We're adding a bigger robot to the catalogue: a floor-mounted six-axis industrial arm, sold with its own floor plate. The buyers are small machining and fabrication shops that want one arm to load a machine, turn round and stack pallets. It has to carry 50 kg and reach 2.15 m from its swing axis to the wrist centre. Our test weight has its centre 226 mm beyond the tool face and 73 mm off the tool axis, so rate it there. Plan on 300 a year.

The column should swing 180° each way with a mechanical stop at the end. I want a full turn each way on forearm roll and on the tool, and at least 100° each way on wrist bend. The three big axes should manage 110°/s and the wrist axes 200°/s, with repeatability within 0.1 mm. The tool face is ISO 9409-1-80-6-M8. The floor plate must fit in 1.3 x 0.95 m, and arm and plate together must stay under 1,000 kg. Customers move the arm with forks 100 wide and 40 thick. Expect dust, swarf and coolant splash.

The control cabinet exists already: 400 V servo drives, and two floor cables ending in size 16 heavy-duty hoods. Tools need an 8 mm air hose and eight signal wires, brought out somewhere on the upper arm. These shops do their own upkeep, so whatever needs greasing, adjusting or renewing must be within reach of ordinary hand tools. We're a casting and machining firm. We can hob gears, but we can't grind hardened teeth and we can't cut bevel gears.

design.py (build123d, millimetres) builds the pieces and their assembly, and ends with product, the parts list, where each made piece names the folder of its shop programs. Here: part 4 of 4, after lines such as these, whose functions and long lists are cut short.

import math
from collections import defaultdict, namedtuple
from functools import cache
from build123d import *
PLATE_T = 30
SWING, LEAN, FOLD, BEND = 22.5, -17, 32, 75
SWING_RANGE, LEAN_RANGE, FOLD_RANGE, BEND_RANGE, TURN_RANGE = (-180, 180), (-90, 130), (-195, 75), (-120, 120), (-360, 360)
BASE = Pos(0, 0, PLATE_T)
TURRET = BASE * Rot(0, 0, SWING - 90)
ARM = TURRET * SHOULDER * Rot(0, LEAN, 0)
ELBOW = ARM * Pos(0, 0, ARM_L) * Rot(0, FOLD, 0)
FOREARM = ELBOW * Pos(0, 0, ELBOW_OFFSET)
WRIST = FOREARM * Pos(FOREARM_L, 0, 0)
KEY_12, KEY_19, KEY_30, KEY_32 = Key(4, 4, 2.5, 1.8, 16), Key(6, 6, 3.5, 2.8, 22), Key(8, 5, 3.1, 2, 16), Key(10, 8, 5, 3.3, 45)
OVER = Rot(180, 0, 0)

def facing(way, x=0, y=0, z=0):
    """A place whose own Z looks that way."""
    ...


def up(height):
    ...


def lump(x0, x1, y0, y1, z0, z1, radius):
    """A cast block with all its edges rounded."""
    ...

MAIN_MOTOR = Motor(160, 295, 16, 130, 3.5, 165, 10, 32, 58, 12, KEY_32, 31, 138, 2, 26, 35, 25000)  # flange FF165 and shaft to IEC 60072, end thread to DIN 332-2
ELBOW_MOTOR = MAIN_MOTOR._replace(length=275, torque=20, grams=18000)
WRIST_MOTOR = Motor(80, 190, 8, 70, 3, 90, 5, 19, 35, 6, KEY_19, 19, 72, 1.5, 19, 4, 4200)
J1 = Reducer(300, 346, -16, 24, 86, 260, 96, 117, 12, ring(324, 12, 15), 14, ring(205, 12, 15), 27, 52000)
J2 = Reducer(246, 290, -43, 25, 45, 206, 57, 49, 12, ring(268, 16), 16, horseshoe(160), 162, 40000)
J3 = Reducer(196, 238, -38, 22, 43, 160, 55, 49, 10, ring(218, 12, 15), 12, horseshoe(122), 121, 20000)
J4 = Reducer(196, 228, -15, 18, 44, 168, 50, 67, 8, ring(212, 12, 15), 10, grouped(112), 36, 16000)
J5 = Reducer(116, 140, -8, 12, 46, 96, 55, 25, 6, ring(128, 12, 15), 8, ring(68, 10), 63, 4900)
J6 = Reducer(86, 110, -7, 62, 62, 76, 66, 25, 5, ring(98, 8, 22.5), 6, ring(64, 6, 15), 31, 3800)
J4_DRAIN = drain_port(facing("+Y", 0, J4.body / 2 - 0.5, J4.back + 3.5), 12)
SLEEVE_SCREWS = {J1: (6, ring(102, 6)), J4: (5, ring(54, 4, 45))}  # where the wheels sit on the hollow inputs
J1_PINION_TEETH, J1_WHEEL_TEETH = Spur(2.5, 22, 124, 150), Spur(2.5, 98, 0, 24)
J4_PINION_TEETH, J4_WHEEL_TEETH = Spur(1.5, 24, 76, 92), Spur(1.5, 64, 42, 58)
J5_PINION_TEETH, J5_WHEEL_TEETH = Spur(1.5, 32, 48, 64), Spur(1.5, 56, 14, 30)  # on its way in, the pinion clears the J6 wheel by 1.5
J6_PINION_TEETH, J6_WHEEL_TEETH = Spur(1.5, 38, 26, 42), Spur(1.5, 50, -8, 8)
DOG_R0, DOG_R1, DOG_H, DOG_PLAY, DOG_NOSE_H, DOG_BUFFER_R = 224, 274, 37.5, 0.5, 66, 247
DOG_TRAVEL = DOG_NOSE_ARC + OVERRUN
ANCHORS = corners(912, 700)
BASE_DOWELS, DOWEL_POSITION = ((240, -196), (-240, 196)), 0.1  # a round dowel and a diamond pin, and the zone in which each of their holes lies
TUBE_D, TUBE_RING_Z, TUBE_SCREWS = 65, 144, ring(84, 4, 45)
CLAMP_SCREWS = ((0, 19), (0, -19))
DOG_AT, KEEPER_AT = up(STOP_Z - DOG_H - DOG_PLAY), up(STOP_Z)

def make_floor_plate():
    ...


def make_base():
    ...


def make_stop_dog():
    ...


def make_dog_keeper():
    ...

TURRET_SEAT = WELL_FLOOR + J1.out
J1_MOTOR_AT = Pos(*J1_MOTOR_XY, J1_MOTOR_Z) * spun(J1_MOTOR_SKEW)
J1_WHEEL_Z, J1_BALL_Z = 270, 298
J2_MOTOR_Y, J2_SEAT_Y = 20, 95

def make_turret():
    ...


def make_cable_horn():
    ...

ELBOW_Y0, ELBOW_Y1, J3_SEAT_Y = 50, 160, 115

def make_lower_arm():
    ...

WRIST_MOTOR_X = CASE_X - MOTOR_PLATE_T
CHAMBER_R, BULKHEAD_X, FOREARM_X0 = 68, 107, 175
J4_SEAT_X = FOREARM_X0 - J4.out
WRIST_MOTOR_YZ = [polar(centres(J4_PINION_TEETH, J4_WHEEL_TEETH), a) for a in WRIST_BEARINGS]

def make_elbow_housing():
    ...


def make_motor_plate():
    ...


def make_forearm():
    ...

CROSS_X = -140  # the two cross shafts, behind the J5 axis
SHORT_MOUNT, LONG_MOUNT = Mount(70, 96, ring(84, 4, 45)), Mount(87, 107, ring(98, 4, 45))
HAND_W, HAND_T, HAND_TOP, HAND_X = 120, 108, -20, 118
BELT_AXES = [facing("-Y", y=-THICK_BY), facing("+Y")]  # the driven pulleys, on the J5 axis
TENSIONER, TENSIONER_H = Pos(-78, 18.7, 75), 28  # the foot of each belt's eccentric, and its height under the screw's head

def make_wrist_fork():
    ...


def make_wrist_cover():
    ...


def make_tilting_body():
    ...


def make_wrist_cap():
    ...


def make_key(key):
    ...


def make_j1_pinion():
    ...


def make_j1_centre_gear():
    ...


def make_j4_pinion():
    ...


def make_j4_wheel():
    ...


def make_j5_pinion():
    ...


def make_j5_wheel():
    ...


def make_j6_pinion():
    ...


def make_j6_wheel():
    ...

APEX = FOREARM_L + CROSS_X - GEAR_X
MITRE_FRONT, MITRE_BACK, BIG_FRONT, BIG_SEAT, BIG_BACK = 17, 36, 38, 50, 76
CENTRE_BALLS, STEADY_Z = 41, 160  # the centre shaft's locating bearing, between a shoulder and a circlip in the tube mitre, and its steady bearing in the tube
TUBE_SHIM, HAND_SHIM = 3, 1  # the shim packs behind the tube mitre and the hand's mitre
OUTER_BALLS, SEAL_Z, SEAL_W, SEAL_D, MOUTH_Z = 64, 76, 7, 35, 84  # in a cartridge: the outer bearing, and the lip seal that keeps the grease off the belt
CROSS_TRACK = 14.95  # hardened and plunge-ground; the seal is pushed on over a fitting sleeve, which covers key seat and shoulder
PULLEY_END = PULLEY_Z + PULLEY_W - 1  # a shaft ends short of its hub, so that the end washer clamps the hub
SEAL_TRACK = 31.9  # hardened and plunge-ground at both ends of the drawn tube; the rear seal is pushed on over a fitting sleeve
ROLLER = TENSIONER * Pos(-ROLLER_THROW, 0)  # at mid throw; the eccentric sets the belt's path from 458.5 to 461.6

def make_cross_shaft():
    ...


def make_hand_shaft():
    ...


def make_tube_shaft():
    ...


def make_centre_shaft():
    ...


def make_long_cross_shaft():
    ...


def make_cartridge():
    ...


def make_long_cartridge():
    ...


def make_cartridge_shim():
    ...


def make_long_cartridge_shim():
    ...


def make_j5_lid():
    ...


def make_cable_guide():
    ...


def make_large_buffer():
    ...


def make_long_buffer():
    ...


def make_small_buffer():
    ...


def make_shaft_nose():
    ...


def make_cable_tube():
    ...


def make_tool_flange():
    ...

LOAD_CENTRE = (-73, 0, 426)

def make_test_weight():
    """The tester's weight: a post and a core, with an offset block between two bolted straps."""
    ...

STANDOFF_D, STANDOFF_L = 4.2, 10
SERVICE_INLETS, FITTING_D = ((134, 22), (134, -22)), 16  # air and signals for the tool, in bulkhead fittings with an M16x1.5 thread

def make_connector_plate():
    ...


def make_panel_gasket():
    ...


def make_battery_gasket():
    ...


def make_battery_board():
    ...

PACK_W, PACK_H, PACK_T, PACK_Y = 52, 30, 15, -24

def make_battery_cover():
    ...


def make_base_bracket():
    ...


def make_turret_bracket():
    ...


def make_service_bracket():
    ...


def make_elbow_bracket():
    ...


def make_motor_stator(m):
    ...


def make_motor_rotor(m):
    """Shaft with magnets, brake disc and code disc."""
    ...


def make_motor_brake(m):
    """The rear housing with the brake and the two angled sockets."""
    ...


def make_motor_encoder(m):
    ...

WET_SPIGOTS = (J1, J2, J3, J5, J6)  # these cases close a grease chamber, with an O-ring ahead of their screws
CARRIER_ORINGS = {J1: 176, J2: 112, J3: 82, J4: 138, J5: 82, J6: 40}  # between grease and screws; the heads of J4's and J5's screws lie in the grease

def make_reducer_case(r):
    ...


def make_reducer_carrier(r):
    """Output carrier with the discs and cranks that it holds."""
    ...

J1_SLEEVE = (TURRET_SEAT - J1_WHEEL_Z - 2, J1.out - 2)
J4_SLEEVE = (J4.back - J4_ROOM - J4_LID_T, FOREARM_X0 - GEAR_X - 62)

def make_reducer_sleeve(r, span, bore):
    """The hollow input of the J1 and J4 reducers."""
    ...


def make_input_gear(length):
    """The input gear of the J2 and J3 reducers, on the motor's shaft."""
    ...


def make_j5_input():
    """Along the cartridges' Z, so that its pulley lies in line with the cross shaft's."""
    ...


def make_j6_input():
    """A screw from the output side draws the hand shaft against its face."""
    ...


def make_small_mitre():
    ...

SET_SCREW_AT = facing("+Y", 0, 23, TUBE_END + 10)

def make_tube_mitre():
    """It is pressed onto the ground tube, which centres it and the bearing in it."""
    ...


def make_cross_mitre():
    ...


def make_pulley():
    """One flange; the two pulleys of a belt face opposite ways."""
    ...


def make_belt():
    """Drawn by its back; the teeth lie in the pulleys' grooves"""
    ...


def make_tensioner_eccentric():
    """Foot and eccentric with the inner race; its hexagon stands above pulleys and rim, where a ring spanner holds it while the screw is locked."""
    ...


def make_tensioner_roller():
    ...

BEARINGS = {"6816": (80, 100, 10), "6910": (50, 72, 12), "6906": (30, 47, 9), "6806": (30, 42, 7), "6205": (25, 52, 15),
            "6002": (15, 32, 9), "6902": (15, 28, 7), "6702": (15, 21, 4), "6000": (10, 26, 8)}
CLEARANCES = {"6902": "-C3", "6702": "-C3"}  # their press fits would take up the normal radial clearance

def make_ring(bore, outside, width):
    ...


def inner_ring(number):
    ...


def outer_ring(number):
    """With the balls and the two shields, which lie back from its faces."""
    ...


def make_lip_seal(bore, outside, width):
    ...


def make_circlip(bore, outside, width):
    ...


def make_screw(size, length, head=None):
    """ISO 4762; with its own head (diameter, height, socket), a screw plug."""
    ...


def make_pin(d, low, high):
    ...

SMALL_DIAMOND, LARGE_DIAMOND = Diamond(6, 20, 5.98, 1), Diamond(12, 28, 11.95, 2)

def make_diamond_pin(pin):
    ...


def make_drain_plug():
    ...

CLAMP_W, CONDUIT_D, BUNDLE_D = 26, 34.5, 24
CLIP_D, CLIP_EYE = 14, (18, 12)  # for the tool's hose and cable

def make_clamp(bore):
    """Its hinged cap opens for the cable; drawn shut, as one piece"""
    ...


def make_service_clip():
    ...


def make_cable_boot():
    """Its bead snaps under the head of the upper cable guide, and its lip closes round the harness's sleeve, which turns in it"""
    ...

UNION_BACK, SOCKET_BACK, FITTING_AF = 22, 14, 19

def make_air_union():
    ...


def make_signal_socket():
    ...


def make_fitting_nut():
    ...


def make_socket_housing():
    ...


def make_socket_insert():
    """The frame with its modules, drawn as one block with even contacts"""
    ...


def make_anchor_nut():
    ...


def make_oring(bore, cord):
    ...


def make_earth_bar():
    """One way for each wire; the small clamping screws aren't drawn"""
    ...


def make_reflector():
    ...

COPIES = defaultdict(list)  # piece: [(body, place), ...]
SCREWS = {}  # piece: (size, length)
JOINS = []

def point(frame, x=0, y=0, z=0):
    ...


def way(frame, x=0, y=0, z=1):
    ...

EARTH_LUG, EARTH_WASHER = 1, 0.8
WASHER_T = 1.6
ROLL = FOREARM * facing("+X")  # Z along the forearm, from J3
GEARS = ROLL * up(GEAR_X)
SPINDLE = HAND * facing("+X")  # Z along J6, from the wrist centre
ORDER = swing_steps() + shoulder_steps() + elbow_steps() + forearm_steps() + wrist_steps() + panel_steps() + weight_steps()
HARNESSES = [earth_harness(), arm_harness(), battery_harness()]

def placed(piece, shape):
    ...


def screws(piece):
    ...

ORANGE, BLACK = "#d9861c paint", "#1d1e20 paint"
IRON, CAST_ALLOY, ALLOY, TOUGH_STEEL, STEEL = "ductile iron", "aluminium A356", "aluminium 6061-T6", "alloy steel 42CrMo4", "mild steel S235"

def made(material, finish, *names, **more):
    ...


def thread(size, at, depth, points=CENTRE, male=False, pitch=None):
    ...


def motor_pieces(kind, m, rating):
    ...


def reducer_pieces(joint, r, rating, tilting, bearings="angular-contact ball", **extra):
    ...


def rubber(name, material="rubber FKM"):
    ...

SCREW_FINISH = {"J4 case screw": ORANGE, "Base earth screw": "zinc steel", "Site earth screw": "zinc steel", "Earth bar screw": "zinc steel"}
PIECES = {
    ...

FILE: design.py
    **made(TOUGH_STEEL, "steel", "Tube shaft", "Centre shaft", "Cross shaft", "Long cross shaft", "Hand shaft"), **made(TOUGH_STEEL, "blackened steel", "Tool flange", "Stop dog"),
    **made("steel C45", "blackened steel", "Cartridge", "Long cartridge", "Cable tube"), **made("FR4", "green plastic", "Battery board"),
    **made(STEEL, "zinc steel", "Connector plate", "Base bracket", "Service bracket"), **made(STEEL, BLACK, "Turret bracket", "Elbow bracket"),
    **made("structural steel S355", BLACK, "Dog keeper"), **made("aluminium 1050-H14", ORANGE, "Large buffer", "Small buffer", "Long buffer"),
    **made("foam", "black rubber", "Panel gasket", "Battery gasket"),
    **made("stainless steel 304", "steel", "Cartridge shim", "Long cartridge shim"), **made("acetal (POM)", "white plastic", "Cable guide"),
    "Test weight": {"bought": "calibration weight 50 kg", "material": STEEL, "finish": BLACK, "prop": True},
    **motor_pieces("Main", MAIN_MOTOR, "400 V 7.5 kW at 3000 rpm, 4000 rpm at most"), **motor_pieces("Elbow", ELBOW_MOTOR, "400 V 4.5 kW at 3000 rpm, 4000 rpm at most"),
    **motor_pieces("Wrist", WRIST_MOTOR, "400 V 1.2 kW at 3000 rpm, 5000 rpm at most"),
    **reducer_pieces("J1", J1, 1960, 8820, input={"threads": thread(6, up(J1_SLEEVE[0]) * OVER, 14, SLEEVE_SCREWS[J1][1])}),
    **reducer_pieces("J2", J2, 3724, 7050), **reducer_pieces("J3", J3, 1600, 4000),
    **reducer_pieces("J4", J4, 490, 3300, "roller", input={"threads": thread(5, up(J4_SLEEVE[1]), 14, SLEEVE_SCREWS[J4][1])},
                     case={"threads": thread(8, OVER, J4.flange, J4.case_holes) + thread(J4_DRAIN.tap, J4_DRAIN.at, 10, pitch=J4_DRAIN.pitch)}),
    **reducer_pieces("J5", J5, 268, 1160, "roller", input={"threads": thread(4, up(PULLEY_END), 10)}, carrier={}),
    **reducer_pieces("J6", J6, 125, 740, "roller", case={"finish": ORANGE}),
    # Screws are of class 12.9 and go in with medium thread locker; the earth screws are 8.8 and go in dry, on toothed washers
    **{piece: {"bought": f"ISO4762 M{size}x{length}", "finish": SCREW_FINISH.get(piece, "blackened steel")} for piece, (size, length) in SCREWS.items()},
    **{f"{number} {ring_name} ring": {"bought": f"ball bearing {number}-2RS{CLEARANCES.get(number, '')}, {d}x{outside}x{width}", "finish": "steel"}
       for number, (d, outside, width) in BEARINGS.items() for ring_name in ("inner", "outer")},
    **{f"Key {k.w}x{k.length}": {"bought": f"parallel key DIN 6885 A {k.w}x{k.h}x{k.length}", "finish": "steel"} for k in (KEY_12, KEY_19, KEY_30, KEY_32)},
    **{f"O-ring {m.oring}": rubber(f"ORING {m.oring}x{m.cord}", "rubber NBR") for m in (MAIN_MOTOR, WRIST_MOTOR)},
    **{f"O-ring {d}": rubber(f"ORING {d}x2", "rubber NBR") for d in (*CARRIER_ORINGS.values(), *[r.body - 4 for r in WET_SPIGOTS], SHORT_MOUNT.d - 4, LONG_MOUNT.d - 4, 62)},
    **{f"Dowel {size}": {"bought": f"ISO2338 {size}"} for size in ("6x20", "12x28")},
    **{f"Diamond pin {p.d}x{p.length}": {"bought": f"hardened diamond locating pin {p.d}x{p.length}, shank m6, head {p.head} over lands of {p.land}", "finish": "steel"}
       for p in (SMALL_DIAMOND, LARGE_DIAMOND)},
    **{f"{kind} circlip {d}": {"bought": f"circlip DIN {number} {d}", "material": "spring steel", "finish": "blackened steel", "flexible": True}
       for kind, number, d in (("Shaft", 471, 12), ("Shaft", 471, 30), ("Bore", 472, 28), ("Bore", 472, 32), ("Bore", 472, 47))},
    "J1 lip seal": rubber("shaft seal 65x85x10"), "J5 lip seal": rubber("shaft seal 55x72x7"), "Nose lip seal": rubber("shaft seal 32x42x7"),
    "Cross lip seal": rubber("shaft seal 15x35x7"),
    "Pulley": {"bought": "toothed pulley HTD 34-5M-15, one flange, bore 12 H6 with keyway", "material": "steel C45", "finish": "blackened steel"},
    "Tube shim pack": {"bought": "shim rings 30x36, 3 thick in all", "finish": "steel"}, "Hand shim pack": {"bought": "shim rings DIN 988 12x18, 1 thick in all", "finish": "steel"},
    "Belt": rubber("toothed belt HTD 460-5M-15", "rubber CR"), "Shim pack": {"bought": "spacer ring 15x19x4 and shim rings, 5 thick in all", "finish": "steel"},
    **{f"Tensioner {part}": {"bought": "eccentric belt tension roller 32x18 on ball bearings", "finish": "steel"} for part in ("eccentric", "roller")},
    "Small mitre": {"bought": "hardened mitre gear, module 2.5, 18 teeth, bore 12 H6", "finish": "steel"},
    "Tube mitre": {"bought": "hardened spiral mitre gear, 35 degrees left hand, lapped with its mate, module 3, 28 teeth, bore 30 N6", "finish": "steel",
                   "threads": thread(5, SET_SCREW_AT, 8)},
    "Cross mitre": {"bought": "hardened spiral mitre gear, 35 degrees right hand, lapped with its mate, module 3, 28 teeth, bore 12 H6", "finish": "steel"},
    "Set screw": {"bought": "ISO4026 M5x8"}, "End washer": {"bought": "shaft end washer 4.3x16x1.5", "finish": "steel"},
    "Washer M20": {"bought": "ISO7089 M20", "finish": "blackened steel"}, "Anchor nut": {"bought": "ISO4032 M20", "finish": "blackened steel"},
    "Anchor stud": {"bought": "ROD M20x56", "finish": "blackened steel"},  # a chemical anchor, 170 deep in the floor; only what stands above it is drawn
    "Grease plug": {"bought": "screw plug DIN 908 M10x1 with captive seal", "finish": "blackened steel", "threads": thread(10, Pos(), 8, male=True, pitch=1)},
    "Drain plug": {"bought": "taper screw plug DIN 906 M12x1.5", "finish": "blackened steel", "threads": thread(12, Pos(), 10, male=True, pitch=1.5)},
    "Washer M10": {"bought": "hardened washer ISO 7092 M10, captive on its screw", "finish": "blackened steel"}, "Washer M8": {"bought": "ISO7089 M8", "finish": "zinc steel"},
    "Earth bar": {"bought": "earth terminal bar, 8 ways of 0.75 to 6 mm2", "material": "brass C360", "finish": "brass"},
    **{f"{kind} clamp": {"bought": f"hinged cable clamp {d} with brass inserts", "material": "PA6", "finish": "black plastic", "threads": thread(6, OVER, 12, CLAMP_SCREWS)}
       for kind, d in (("Conduit", CONDUIT_D), ("Bundle", BUNDLE_D))},
    **{f"Socket {part}": {"bought": "heavy-duty bulkhead socket 16B with its flange seal, modular, leading PE, crimp contacts 500 V of 10 to 40 A", "finish": finish, "grams": grams}
       for part, finish, grams in (("housing", "grey paint", 180), ("insert", "light grey plastic", 110))},
    "Cable boot": rubber(f"conical cable boot, collar 68, lip {BUNDLE_D}", "rubber NBR"),
    "Service clip": {"bought": f"screw-on cable clip {CLIP_D}", "material": "PA6", "finish": "black plastic"},
    **{piece: {"bought": name, "material": "brass C360", "finish": "nickel", "threads": thread(FITTING_D, Pos(), back, male=True, pitch=1.5)}
       for piece, name, back in (("Air union", "bulkhead union for 8x5 hose, push-in outside and nipple with union nut inside, M16x1.5, with sealing ring", UNION_BACK),
                                 ("Signal socket", "screened M12 panel socket, 8 poles, 30 V 2 A, M16x1.5, with sealing ring", SOCKET_BACK))},
    "Fitting nut": {"bought": "lock nut M16x1.5, 19 across flats", "material": "brass C360", "finish": "nickel", "threads": thread(FITTING_D, up(4), 4, pitch=1.5)},
    # The standoffs are self-clinching; the knurled head that sinks into the plate isn't drawn
    "Standoff": {"bought": f"STANDOFF M3x{STANDOFF_L}"}, "Earth washer": {"bought": "ISO7089 M4", "finish": "zinc steel"},
    "Battery": {"bought": "encoder battery pack 3.6 V 5.2 Ah, two primary ER14505 cells, with leads", "finish": "blue plastic", "grams": 42},
    "Reflector": {"bought": "tracker reflector 38 mm in a magnet nest", "finish": "chrome", "grams": 260, "prop": True}}


def hinge(name, on, moves, frame, limits=None, now=0):
    return {"name": name, "type": "hinge", "on": on, "moves": moves, "at": point(frame), "axis": way(frame), **({"range": [v - now for v in limits]} if limits else {})}


def spindle(body, on, frame):
    return hinge(body, on, body, frame)


JOINTS = [
    hinge("swing", "base", "turret", BASE * up(TURRET_SEAT - 35), SWING_RANGE, SWING),
    hinge("shoulder", "turret", "lower arm", ARM * facing("+Y", y=J2_SEAT_Y), LEAN_RANGE, LEAN),
    hinge("elbow", "lower arm", "elbow", ELBOW * facing("+Y", y=J3_SEAT_Y), FOLD_RANGE, FOLD),
    hinge("roll", "elbow", "forearm", ROLL * up(FOREARM_X0 - 15), TURN_RANGE),
    hinge("bend", "forearm", "hand", WRIST * facing("+Y"), BEND_RANGE, BEND),
    hinge("twist", "hand", "flange", SPINDLE * up(HAND_X + 30), TURN_RANGE),
    spindle("J1 input", "turret", BASE * up(J1_BALL_Z)), spindle("J1 rotor", "turret", TURRET * J1_MOTOR_AT),
    spindle("J2 rotor", "turret", ARM * facing("+Y")), spindle("J3 rotor", "elbow", ELBOW * facing("+Y")),
    spindle("J4 input", "elbow", ROLL * up(J4_SEAT_X)),
    *[spindle(f"J{k + 4} rotor", "elbow", FOREARM * facing("+X", WRIST_MOTOR_X, *yz)) for k, yz in enumerate(WRIST_MOTOR_YZ)],
    spindle("tube shaft", "forearm", GEARS * up(APEX - BIG_BACK)), spindle("centre shaft", "forearm", GEARS * up(APEX - CENTRE_BALLS)),
    spindle("J5 cross shaft", "forearm", WRIST * facing("+Y", CROSS_X, -100)), spindle("J5 input", "forearm", WRIST * facing("+Y", y=-100)),
    spindle("J6 cross shaft", "forearm", WRIST * facing("+Y", CROSS_X, 56)), spindle("J6 pivot shaft", "forearm", WRIST * facing("+Y", y=56)),
    *[spindle(f"{name} roller", "forearm", WRIST * facing("+Y", *(axis * ROLLER * up(TENSIONER_H)).position)) for name, axis in zip(("J5", "J6"), BELT_AXES)],
    spindle("J6 input", "hand", SPINDLE * up(50)),
    hinge("stop dog", "base", "stop dog", BASE * DOG_AT * up(DOG_H / 2), (-DOG_TRAVEL, DOG_TRAVEL))]


def geared(follows, drive, ratio, *between, **more):
    return {"follows": follows, "drive": drive, "ratio": ratio, "between": list(between), **more}


def reduced(name, follows, drive, ratio, output="carrier"):
    return geared(follows, drive, ratio, f"{name} reducer input-1", f"{name} reducer {output}-1", unit=True)


# The wrist's trains are differentials: the J5 motor also turns with roll, and the J6 motor with roll and bend.
# The belts aren't crossed: the rollers run on their backs, and so turn the other way
COUPLES = [
    reduced("J1", "J1 input", "swing", -J1.ratio), geared("J1 rotor", "J1 input", -J1_WHEEL_TEETH.teeth / J1_PINION_TEETH.teeth, "J1 pinion-1", "J1 centre gear-1"),
    reduced("J2", "J2 rotor", "shoulder", J2.ratio), reduced("J3", "J3 rotor", "elbow", -J3.ratio),
    reduced("J4", "J4 input", "roll", -J4.ratio, "case"), geared("J4 rotor", "J4 input", -J4_WHEEL_TEETH.teeth / J4_PINION_TEETH.teeth, "J4 pinion-1", "J4 wheel-1"),
    reduced("J5", "J5 input", "bend", J5.ratio),
    {"follows": "J5 cross shaft", "drive": "J5 input", "between": ["Pulley-1", "Pulley-2"], "belt": "Belt-1"},
    {"follows": "J5 roller", "drive": "J5 input", "between": ["Tensioner roller-1", "Pulley-2"], "belt": "Belt-1", "crossed": True},
    geared("tube shaft", "J5 cross shaft", -1, "Tube mitre-1", "Cross mitre-1"),
    geared("J5 rotor", "tube shaft", -J5_WHEEL_TEETH.teeth / J5_PINION_TEETH.teeth, "J5 pinion-1", "J5 wheel-1"),
    reduced("J6", "J6 input", "twist", J6.ratio), geared("J6 pivot shaft", "J6 input", -1, "Small mitre-4", "Small mitre-2"),
    {"follows": "J6 cross shaft", "drive": "J6 pivot shaft", "between": ["Pulley-3", "Pulley-4"], "belt": "Belt-2"},
    {"follows": "J6 roller", "drive": "J6 pivot shaft", "between": ["Tensioner roller-2", "Pulley-4"], "belt": "Belt-2", "crossed": True},
    geared("centre shaft", "J6 cross shaft", 1, "Small mitre-1", "Small mitre-3"),
    geared("J6 rotor", "centre shaft", -J6_WHEEL_TEETH.teeth / J6_PINION_TEETH.teeth, "J6 pinion-1", "J6 wheel-1")]


def drive(joint, kind, number, rated, peak, speed, dragged_by=None):
    """Rated and peak are the lesser of motor x ratio x 0.8 to 0.85 and the reducer's own rating."""
    return {"joint": joint, "by": [f"{kind} motor stator-{number}", f"{kind} motor rotor-{number}"], "rated": rated, "peak": peak, "speed": speed,
            "brake": True, **({"with": dragged_by} if dragged_by else {})}


if __name__ == "__main__":
    assembly = Compound(children=[
        *placed("Floor plate", make_floor_plate()),  # Floor plate
        *placed("Base", make_base()),  # Base
        *placed("Turret", make_turret()),  # Turret
        *placed("Cable horn", make_cable_horn()),  # Cable horn
        *placed("Lower arm", make_lower_arm()),  # Lower arm
        *placed("Elbow housing", make_elbow_housing()),  # Elbow housing
        *placed("Motor plate", make_motor_plate()),  # Motor plate
        *placed("Forearm", make_forearm()),  # Forearm
        *placed("Wrist fork", make_wrist_fork()),  # Wrist fork
        *placed("Wrist cover", make_wrist_cover()),  # Wrist cover
        *placed("Tilting body", make_tilting_body()),  # Tilting body
        *placed("Wrist cap", make_wrist_cap()),  # Wrist cap
        *placed("Tool flange", make_tool_flange()),  # Tool flange
        *placed("Cable tube", make_cable_tube()),  # Cable tube
        *placed("Cable guide", make_cable_guide()),  # Cable guide
        *placed("Stop dog", make_stop_dog()),  # Stop dog
        *placed("Dog keeper", make_dog_keeper()),  # Dog keeper
        *placed("Large buffer", make_large_buffer()),  # Large buffer
        *placed("Long buffer", make_long_buffer()),  # Long buffer
        *placed("Small buffer", make_small_buffer()),  # Small buffer
        *placed("J1 pinion", make_j1_pinion()),  # J1 pinion
        *placed("J1 centre gear", make_j1_centre_gear()),  # J1 centre gear
        *placed("J4 pinion", make_j4_pinion()),  # J4 pinion
        *placed("J4 wheel", make_j4_wheel()),  # J4 wheel
        *placed("J5 pinion", make_j5_pinion()),  # J5 pinion
        *placed("J5 wheel", make_j5_wheel()),  # J5 wheel
        *placed("J6 pinion", make_j6_pinion()),  # J6 pinion
        *placed("J6 wheel", make_j6_wheel()),  # J6 wheel
        *placed("Tube shaft", make_tube_shaft()),  # Tube shaft
        *placed("Centre shaft", make_centre_shaft()),  # Centre shaft
        *placed("Long cartridge", make_long_cartridge()),  # Long cartridge
        *placed("Long cross shaft", make_long_cross_shaft()),  # Long cross shaft
        *placed("Long cartridge shim", make_long_cartridge_shim()),  # Long cartridge shim
        *placed("Cartridge shim", make_cartridge_shim()),  # Cartridge shim
        *placed("J5 lid", make_j5_lid()),  # J5 lid
        *placed("Shaft nose", make_shaft_nose()),  # Shaft nose
        *placed("Cartridge", make_cartridge()),  # Cartridge
        *placed("Cross shaft", make_cross_shaft()),  # Cross shaft
        *placed("Hand shaft", make_hand_shaft()),  # Hand shaft
        *placed("Connector plate", make_connector_plate()),  # Connector plate
        *placed("Battery board", make_battery_board()),  # Battery board
        *placed("Battery cover", make_battery_cover()),  # Battery cover
        *placed("Panel gasket", make_panel_gasket()),  # Panel gasket
        *placed("Battery gasket", make_battery_gasket()),  # Battery gasket
        *placed("Base bracket", make_base_bracket()),  # Base bracket
        *placed("Turret bracket", make_turret_bracket()),  # Turret bracket
        *placed("Elbow bracket", make_elbow_bracket()),  # Elbow bracket
        *placed("Service bracket", make_service_bracket()),  # Service bracket
        *placed("Test weight", make_test_weight()),  # Test weight
        *placed("Main motor stator", make_motor_stator(MAIN_MOTOR)),  # Main motor stator
        *placed("Main motor rotor", make_motor_rotor(MAIN_MOTOR)),  # Main motor rotor
        *placed("Main motor brake", make_motor_brake(MAIN_MOTOR)),  # Main motor brake
        *placed("Main motor encoder", make_motor_encoder(MAIN_MOTOR)),  # Main motor encoder
        *placed("Elbow motor stator", make_motor_stator(ELBOW_MOTOR)),  # Elbow motor stator
        *placed("Elbow motor rotor", make_motor_rotor(ELBOW_MOTOR)),  # Elbow motor rotor
        *placed("Elbow motor brake", make_motor_brake(ELBOW_MOTOR)),  # Elbow motor brake
        *placed("Elbow motor encoder", make_motor_encoder(ELBOW_MOTOR)),  # Elbow motor encoder
        *placed("Wrist motor stator", make_motor_stator(WRIST_MOTOR)),  # Wrist motor stator
        *placed("Wrist motor rotor", make_motor_rotor(WRIST_MOTOR)),  # Wrist motor rotor
        *placed("Wrist motor brake", make_motor_brake(WRIST_MOTOR)),  # Wrist motor brake
        *placed("Wrist motor encoder", make_motor_encoder(WRIST_MOTOR)),  # Wrist motor encoder
        *placed("J1 reducer case", make_reducer_case(J1)),  # J1 reducer case
        *placed("J1 reducer carrier", make_reducer_carrier(J1)),  # J1 reducer carrier
        *placed("J1 reducer input", make_reducer_sleeve(J1, J1_SLEEVE, 68)),  # J1 reducer input
        *placed("J2 reducer case", make_reducer_case(J2)),  # J2 reducer case
        *placed("J2 reducer carrier", make_reducer_carrier(J2)),  # J2 reducer carrier
        *placed("J2 reducer input", make_input_gear(126)),  # J2 reducer input
        *placed("J3 reducer case", make_reducer_case(J3)),  # J3 reducer case
        *placed("J3 reducer carrier", make_reducer_carrier(J3)),  # J3 reducer carrier
        *placed("J3 reducer input", make_input_gear(114)),  # J3 reducer input
        *placed("J4 reducer case", make_reducer_case(J4)),  # J4 reducer case
        *placed("J4 reducer carrier", make_reducer_carrier(J4)),  # J4 reducer carrier
        *placed("J4 reducer input", make_reducer_sleeve(J4, J4_SLEEVE, 36)),  # J4 reducer input
        *placed("J5 reducer case", make_reducer_case(J5)),  # J5 reducer case
        *placed("J5 reducer carrier", make_reducer_carrier(J5)),  # J5 reducer carrier
        *placed("J5 reducer input", make_j5_input()),  # J5 reducer input
        *placed("J6 reducer case", make_reducer_case(J6)),  # J6 reducer case
        *placed("J6 reducer carrier", make_reducer_carrier(J6)),  # J6 reducer carrier
        *placed("J6 reducer input", make_j6_input()),  # J6 reducer input
        *placed("Small mitre", make_small_mitre()),  # Small mitre
        *placed("Tube mitre", make_tube_mitre()),  # Tube mitre
        *placed("Cross mitre", make_cross_mitre()),  # Cross mitre

        *placed("Pulley", make_pulley()),  # Pulley
        *placed("Belt", make_belt()),  # Belt
        *placed("Tensioner eccentric", make_tensioner_eccentric()),  # Tensioner eccentric
        *placed("Tensioner roller", make_tensioner_roller()),  # Tensioner roller
        *placed("Earth bar", make_earth_bar()),  # Earth bar
        *placed("Socket housing", make_socket_housing()),  # Socket housing
        *placed("Socket insert", make_socket_insert()),  # Socket insert
        *placed("Cable boot", make_cable_boot()),  # Cable boot
        *placed("Air union", make_air_union()),  # Air union
        *placed("Signal socket", make_signal_socket()),  # Signal socket
        *placed("Fitting nut", make_fitting_nut()),  # Fitting nut
        *placed("Service clip", make_service_clip()),  # Service clip
        *placed("Anchor nut", make_anchor_nut()),  # Anchor nut
        *placed("Reflector", make_reflector()),  # Reflector
        *placed("6816 inner ring", inner_ring("6816")),  # 6816 inner ring
        *placed("6816 outer ring", outer_ring("6816")),  # 6816 outer ring
        *placed("6910 inner ring", inner_ring("6910")),  # 6910 inner ring
        *placed("6910 outer ring", outer_ring("6910")),  # 6910 outer ring
        *placed("6906 inner ring", inner_ring("6906")),  # 6906 inner ring
        *placed("6906 outer ring", outer_ring("6906")),  # 6906 outer ring
        *placed("6806 inner ring", inner_ring("6806")),  # 6806 inner ring
        *placed("6806 outer ring", outer_ring("6806")),  # 6806 outer ring
        *placed("6205 inner ring", inner_ring("6205")),  # 6205 inner ring
        *placed("6205 outer ring", outer_ring("6205")),  # 6205 outer ring
        *placed("6002 inner ring", inner_ring("6002")),  # 6002 inner ring
        *placed("6002 outer ring", outer_ring("6002")),  # 6002 outer ring
        *placed("6902 inner ring", inner_ring("6902")),  # 6902 inner ring
        *placed("6902 outer ring", outer_ring("6902")),  # 6902 outer ring
        *placed("6702 inner ring", inner_ring("6702")),  # 6702 inner ring
        *placed("6702 outer ring", outer_ring("6702")),  # 6702 outer ring
        *placed("6000 inner ring", inner_ring("6000")),  # 6000 inner ring
        *placed("6000 outer ring", outer_ring("6000")),  # 6000 outer ring
        *placed("J1 lip seal", make_lip_seal(TUBE_D, 85, 10)),  # J1 lip seal
        *placed("J5 lip seal", make_lip_seal(55, 72, 7)),  # J5 lip seal
        *placed("Nose lip seal", make_lip_seal(SEAL_TRACK, 42, 7)),  # Nose lip seal
        *placed("Cross lip seal", make_lip_seal(CROSS_TRACK, SEAL_D, SEAL_W)),  # Cross lip seal
        *placed("O-ring 72", make_oring(72, 1.5)),  # O-ring 72
        *placed("O-ring 40", make_oring(40, 2)),  # O-ring 40
        *placed("O-ring 62", make_oring(62, 2)),  # O-ring 62
        *placed("O-ring 66", make_oring(66, 2)),  # O-ring 66
        *placed("O-ring 82", make_oring(82, 2)),  # O-ring 82
        *placed("O-ring 83", make_oring(83, 2)),  # O-ring 83
        *placed("O-ring 112", make_oring(112, 2)),  # O-ring 112
        *placed("O-ring 138", make_oring(138, 2)),  # O-ring 138
        *placed("O-ring 176", make_oring(176, 2)),  # O-ring 176
        *placed("O-ring 192", make_oring(192, 2)),  # O-ring 192
        *placed("O-ring 242", make_oring(242, 2)),  # O-ring 242
        *placed("O-ring 296", make_oring(296, 2)),  # O-ring 296
        *placed("Key 4x16", make_key(KEY_12)),  # Key 4x16
        *placed("Key 6x22", make_key(KEY_19)),  # Key 6x22
        *placed("Key 8x16", make_key(KEY_30)),  # Key 8x16
        *placed("Key 10x45", make_key(KEY_32)),  # Key 10x45
        *placed("Shaft circlip 12", make_circlip(11.5, 15.5, 1)),  # Shaft circlip 12
        *placed("Shaft circlip 30", make_circlip(28.6, 35.6, 1.5)),  # Shaft circlip 30
        *placed("Bore circlip 28", make_circlip(23.6, 29.4, 1.2)),  # Bore circlip 28
        *placed("Bore circlip 32", make_circlip(27.3, 33.7, 1.2)),  # Bore circlip 32
        *placed("Bore circlip 47", make_circlip(41, 49.5, 1.75)),  # Bore circlip 47
        *placed("Dowel 6x20", make_pin(6, 0, 20)),  # Dowel 6x20
        *placed("Conduit clamp", make_clamp(CONDUIT_D)),  # Conduit clamp
        *placed("Bundle clamp", make_clamp(BUNDLE_D)),  # Bundle clamp
        *placed("Dowel 12x28", make_pin(12, 0, 28)),  # Dowel 12x28
        *placed("Diamond pin 6x20", make_diamond_pin(SMALL_DIAMOND)),  # Diamond pin 6x20
        *placed("Diamond pin 12x28", make_diamond_pin(LARGE_DIAMOND)),  # Diamond pin 12x28
        *placed("Set screw", make_pin(5, -8, 0)),  # Set screw
        *placed("Anchor stud", make_pin(20, -56, 0)),  # Anchor stud
        *placed("Shim pack", make_ring(15.1, 19, CENTRE_BALLS - MITRE_BACK)),  # Shim pack
        *placed("Tube shim pack", make_ring(30.1, 36, TUBE_SHIM)),  # Tube shim pack
        *placed("Hand shim pack", make_ring(12.1, 18, HAND_SHIM)),  # Hand shim pack
        *placed("Washer M8", make_ring(8.4, 16, WASHER_T)),  # Washer M8
        *placed("Washer M10", make_ring(10.5, 18, WASHER_T)),  # Washer M10
        *placed("Earth washer", make_ring(4.3, 9, EARTH_WASHER)),  # Earth washer
        *placed("End washer", make_ring(4.3, 16, 1.5)),  # End washer
        *placed("Washer M20", make_ring(21, 37, 3)),  # Washer M20
        *placed("Standoff", make_ring(3, STANDOFF_D, STANDOFF_L)),  # Standoff
        *placed("Grease plug", make_screw(10, 8, (14, 3, 5))),  # Grease plug
        *placed("Drain plug", make_drain_plug()),  # Drain plug
        *placed("Battery", lump(-PACK_W / 2, PACK_W / 2, -PACK_H / 2, PACK_H / 2, 0, PACK_T, 3)),  # Battery
        *screws("Foot bolt"),  # Foot bolt
        *screws("Horn screw"),  # Horn screw
        *screws("J1 carrier screw"),  # J1 carrier screw
        *screws("J1 case screw"),  # J1 case screw
        *screws("Centre gear screw"),  # Centre gear screw
        *screws("Cable tube screw"),  # Cable tube screw
        *screws("J1 pinion screw"),  # J1 pinion screw
        *screws("Main motor screw"),  # Main motor screw
        *screws("Input gear screw"),  # Input gear screw
        *screws("J2 case screw"),  # J2 case screw
        *screws("J2 carrier screw"),  # J2 carrier screw
        *screws("J3 case screw"),  # J3 case screw
        *screws("J3 carrier screw"),  # J3 carrier screw
        *screws("J4 case screw"),  # J4 case screw
        *screws("J4 carrier screw"),  # J4 carrier screw
        *screws("J4 wheel screw"),  # J4 wheel screw
        *screws("Motor plate screw"),  # Motor plate screw
        *screws("Wrist motor screw"),  # Wrist motor screw
        *screws("J4 pinion screw"),  # J4 pinion screw
        *screws("J5 pinion screw"),  # J5 pinion screw
        *screws("J6 pinion screw"),  # J6 pinion screw
        *screws("Nose screw"),  # Nose screw
        *screws("Wrist screw"),  # Wrist screw
        *screws("Cartridge screw"),  # Cartridge screw
        *screws("End screw"),  # End screw
        *screws("J5 case screw"),  # J5 case screw
        *screws("J5 carrier screw"),  # J5 carrier screw
        *screws("J6 case screw"),  # J6 case screw
        *screws("Tensioner screw"),  # Tensioner screw
        *screws("Cover screw"),  # Cover screw
        *screws("Cap screw"),  # Cap screw
        *screws("Flange screw"),  # Flange screw
        *screws("Bracket screw"),  # Bracket screw
        *screws("Clamp screw"),  # Clamp screw
        *screws("Panel screw"),  # Panel screw
        *screws("Socket screw"),  # Socket screw
        *screws("Board screw"),  # Board screw
        *screws("Base earth screw"),  # Base earth screw
        *screws("Site earth screw"),  # Site earth screw
        *screws("Earth bar screw"),  # Earth bar screw
        *screws("Base bracket screw"),  # Base bracket screw
        *screws("Buffer screw"),  # Buffer screw
        *screws("Keeper screw"),  # Keeper screw
        *screws("Battery cover screw"),  # Battery cover screw
        *screws("Hand shaft screw"),  # Hand shaft screw
        *screws("Clip screw"),  # Clip screw
        *screws("Tool screw"),  # Tool screw
    ])

    product = {
        "name": "Six-axis industrial robot arm, 50 kg",
        "yearly": 300,
        "pieces": PIECES,
        "bodies": {body: [f"{piece}-{k + 1}" for piece, copies in COPIES.items() for k, (on, _) in enumerate(copies) if on == body]
                   for body in ["base"] + [joint["moves"] for joint in JOINTS]},
        "joins": JOINS,
        "joints": JOINTS,
        "couples": COUPLES,
        "followers": [{"joint": "stop dog", "between": ["Stop dog-1", "Turret-1"], "pushed": True}],
        "stops": [{"joint": "stop dog", "at": side * DOG_TRAVEL, "between": [f"Long buffer-{k}", "Base-1"]} for k, side in ((1, 1), (2, -1))],
        # With the weight held out level, gravity takes 3400 N m at the shoulder (70% of what its motor gives at standstill), 1240 at the elbow and 224 at roll and bend.
        # So loaded, the controller takes 0.7 s to bring swing and shoulder to full speed (J2: 3510 rpm, 340 V induced), and 0.45 s for the elbow.
        # All three ramps at once ask 7000 N m of J2 and 600 of J5, and tilt the bearings of J4, J5 and J6 with 2710, 650 and 410 N m, of their rated 3300, 1160 and 740.
        # An emergency stop at all three peaks tilts them with 3780, 1080 and 630, of 6600, 2320 and 1480 for a moment;
        # it puts 790 N m on the J5 reducer, which bears 1340 for a moment, and the motor holds that with 7.2 N m.
        "drives": [drive("swing", "Main", 1, 1960, 4900, 150), drive("shoulder", "Main", 2, 3724, 9300, 130), drive("elbow", "Elbow", 1, 1600, 4000, 150),
                   drive("roll", "Wrist", 1, 305, 600, 230), drive("bend", "Wrist", 2, 268, 670, 250, "roll"), drive("twist", "Wrist", 3, 125, 250, 350, "bend")],
        "tools": [{"on": "Tool flange-1", "at": point(SPINDLE, *LOAD_CENTRE), "payload_kg": 50}],
        "tolerances": {piece: {"features": [{"at": [x, y, z], "size": "H7", "position": DOWEL_POSITION} for x, y in BASE_DOWELS]}
                       for piece, z in (("Floor plate", PLATE_T - 7), ("Base", 7))},
        "harnesses": HARNESSES,
        "order": ORDER,
        "show": [{"move": {"swing": 35, "shoulder": 45, "elbow": -15, "bend": -30, "twist": 180}, "seconds": 1.3},
                 {"move": {"swing": -60, "shoulder": 15, "elbow": -35, "roll": 45, "bend": 20, "twist": 0}, "seconds": 1.8},
                 {"move": {"swing": -110, "shoulder": 50, "elbow": -25, "roll": -30, "bend": -118, "twist": -190}, "seconds": 1.5},
                 {"move": {"swing": 0, "shoulder": 0, "elbow": 0, "roll": 0, "bend": 0, "twist": 0}, "seconds": 1.7}],
        "stands": False,
        "mounted": ["Floor plate-1"] + [f"Anchor stud-{k + 1}" for k in range(len(ANCHORS))],
        "spec": {"volts": 400, "grams": 640000 + 229000}}
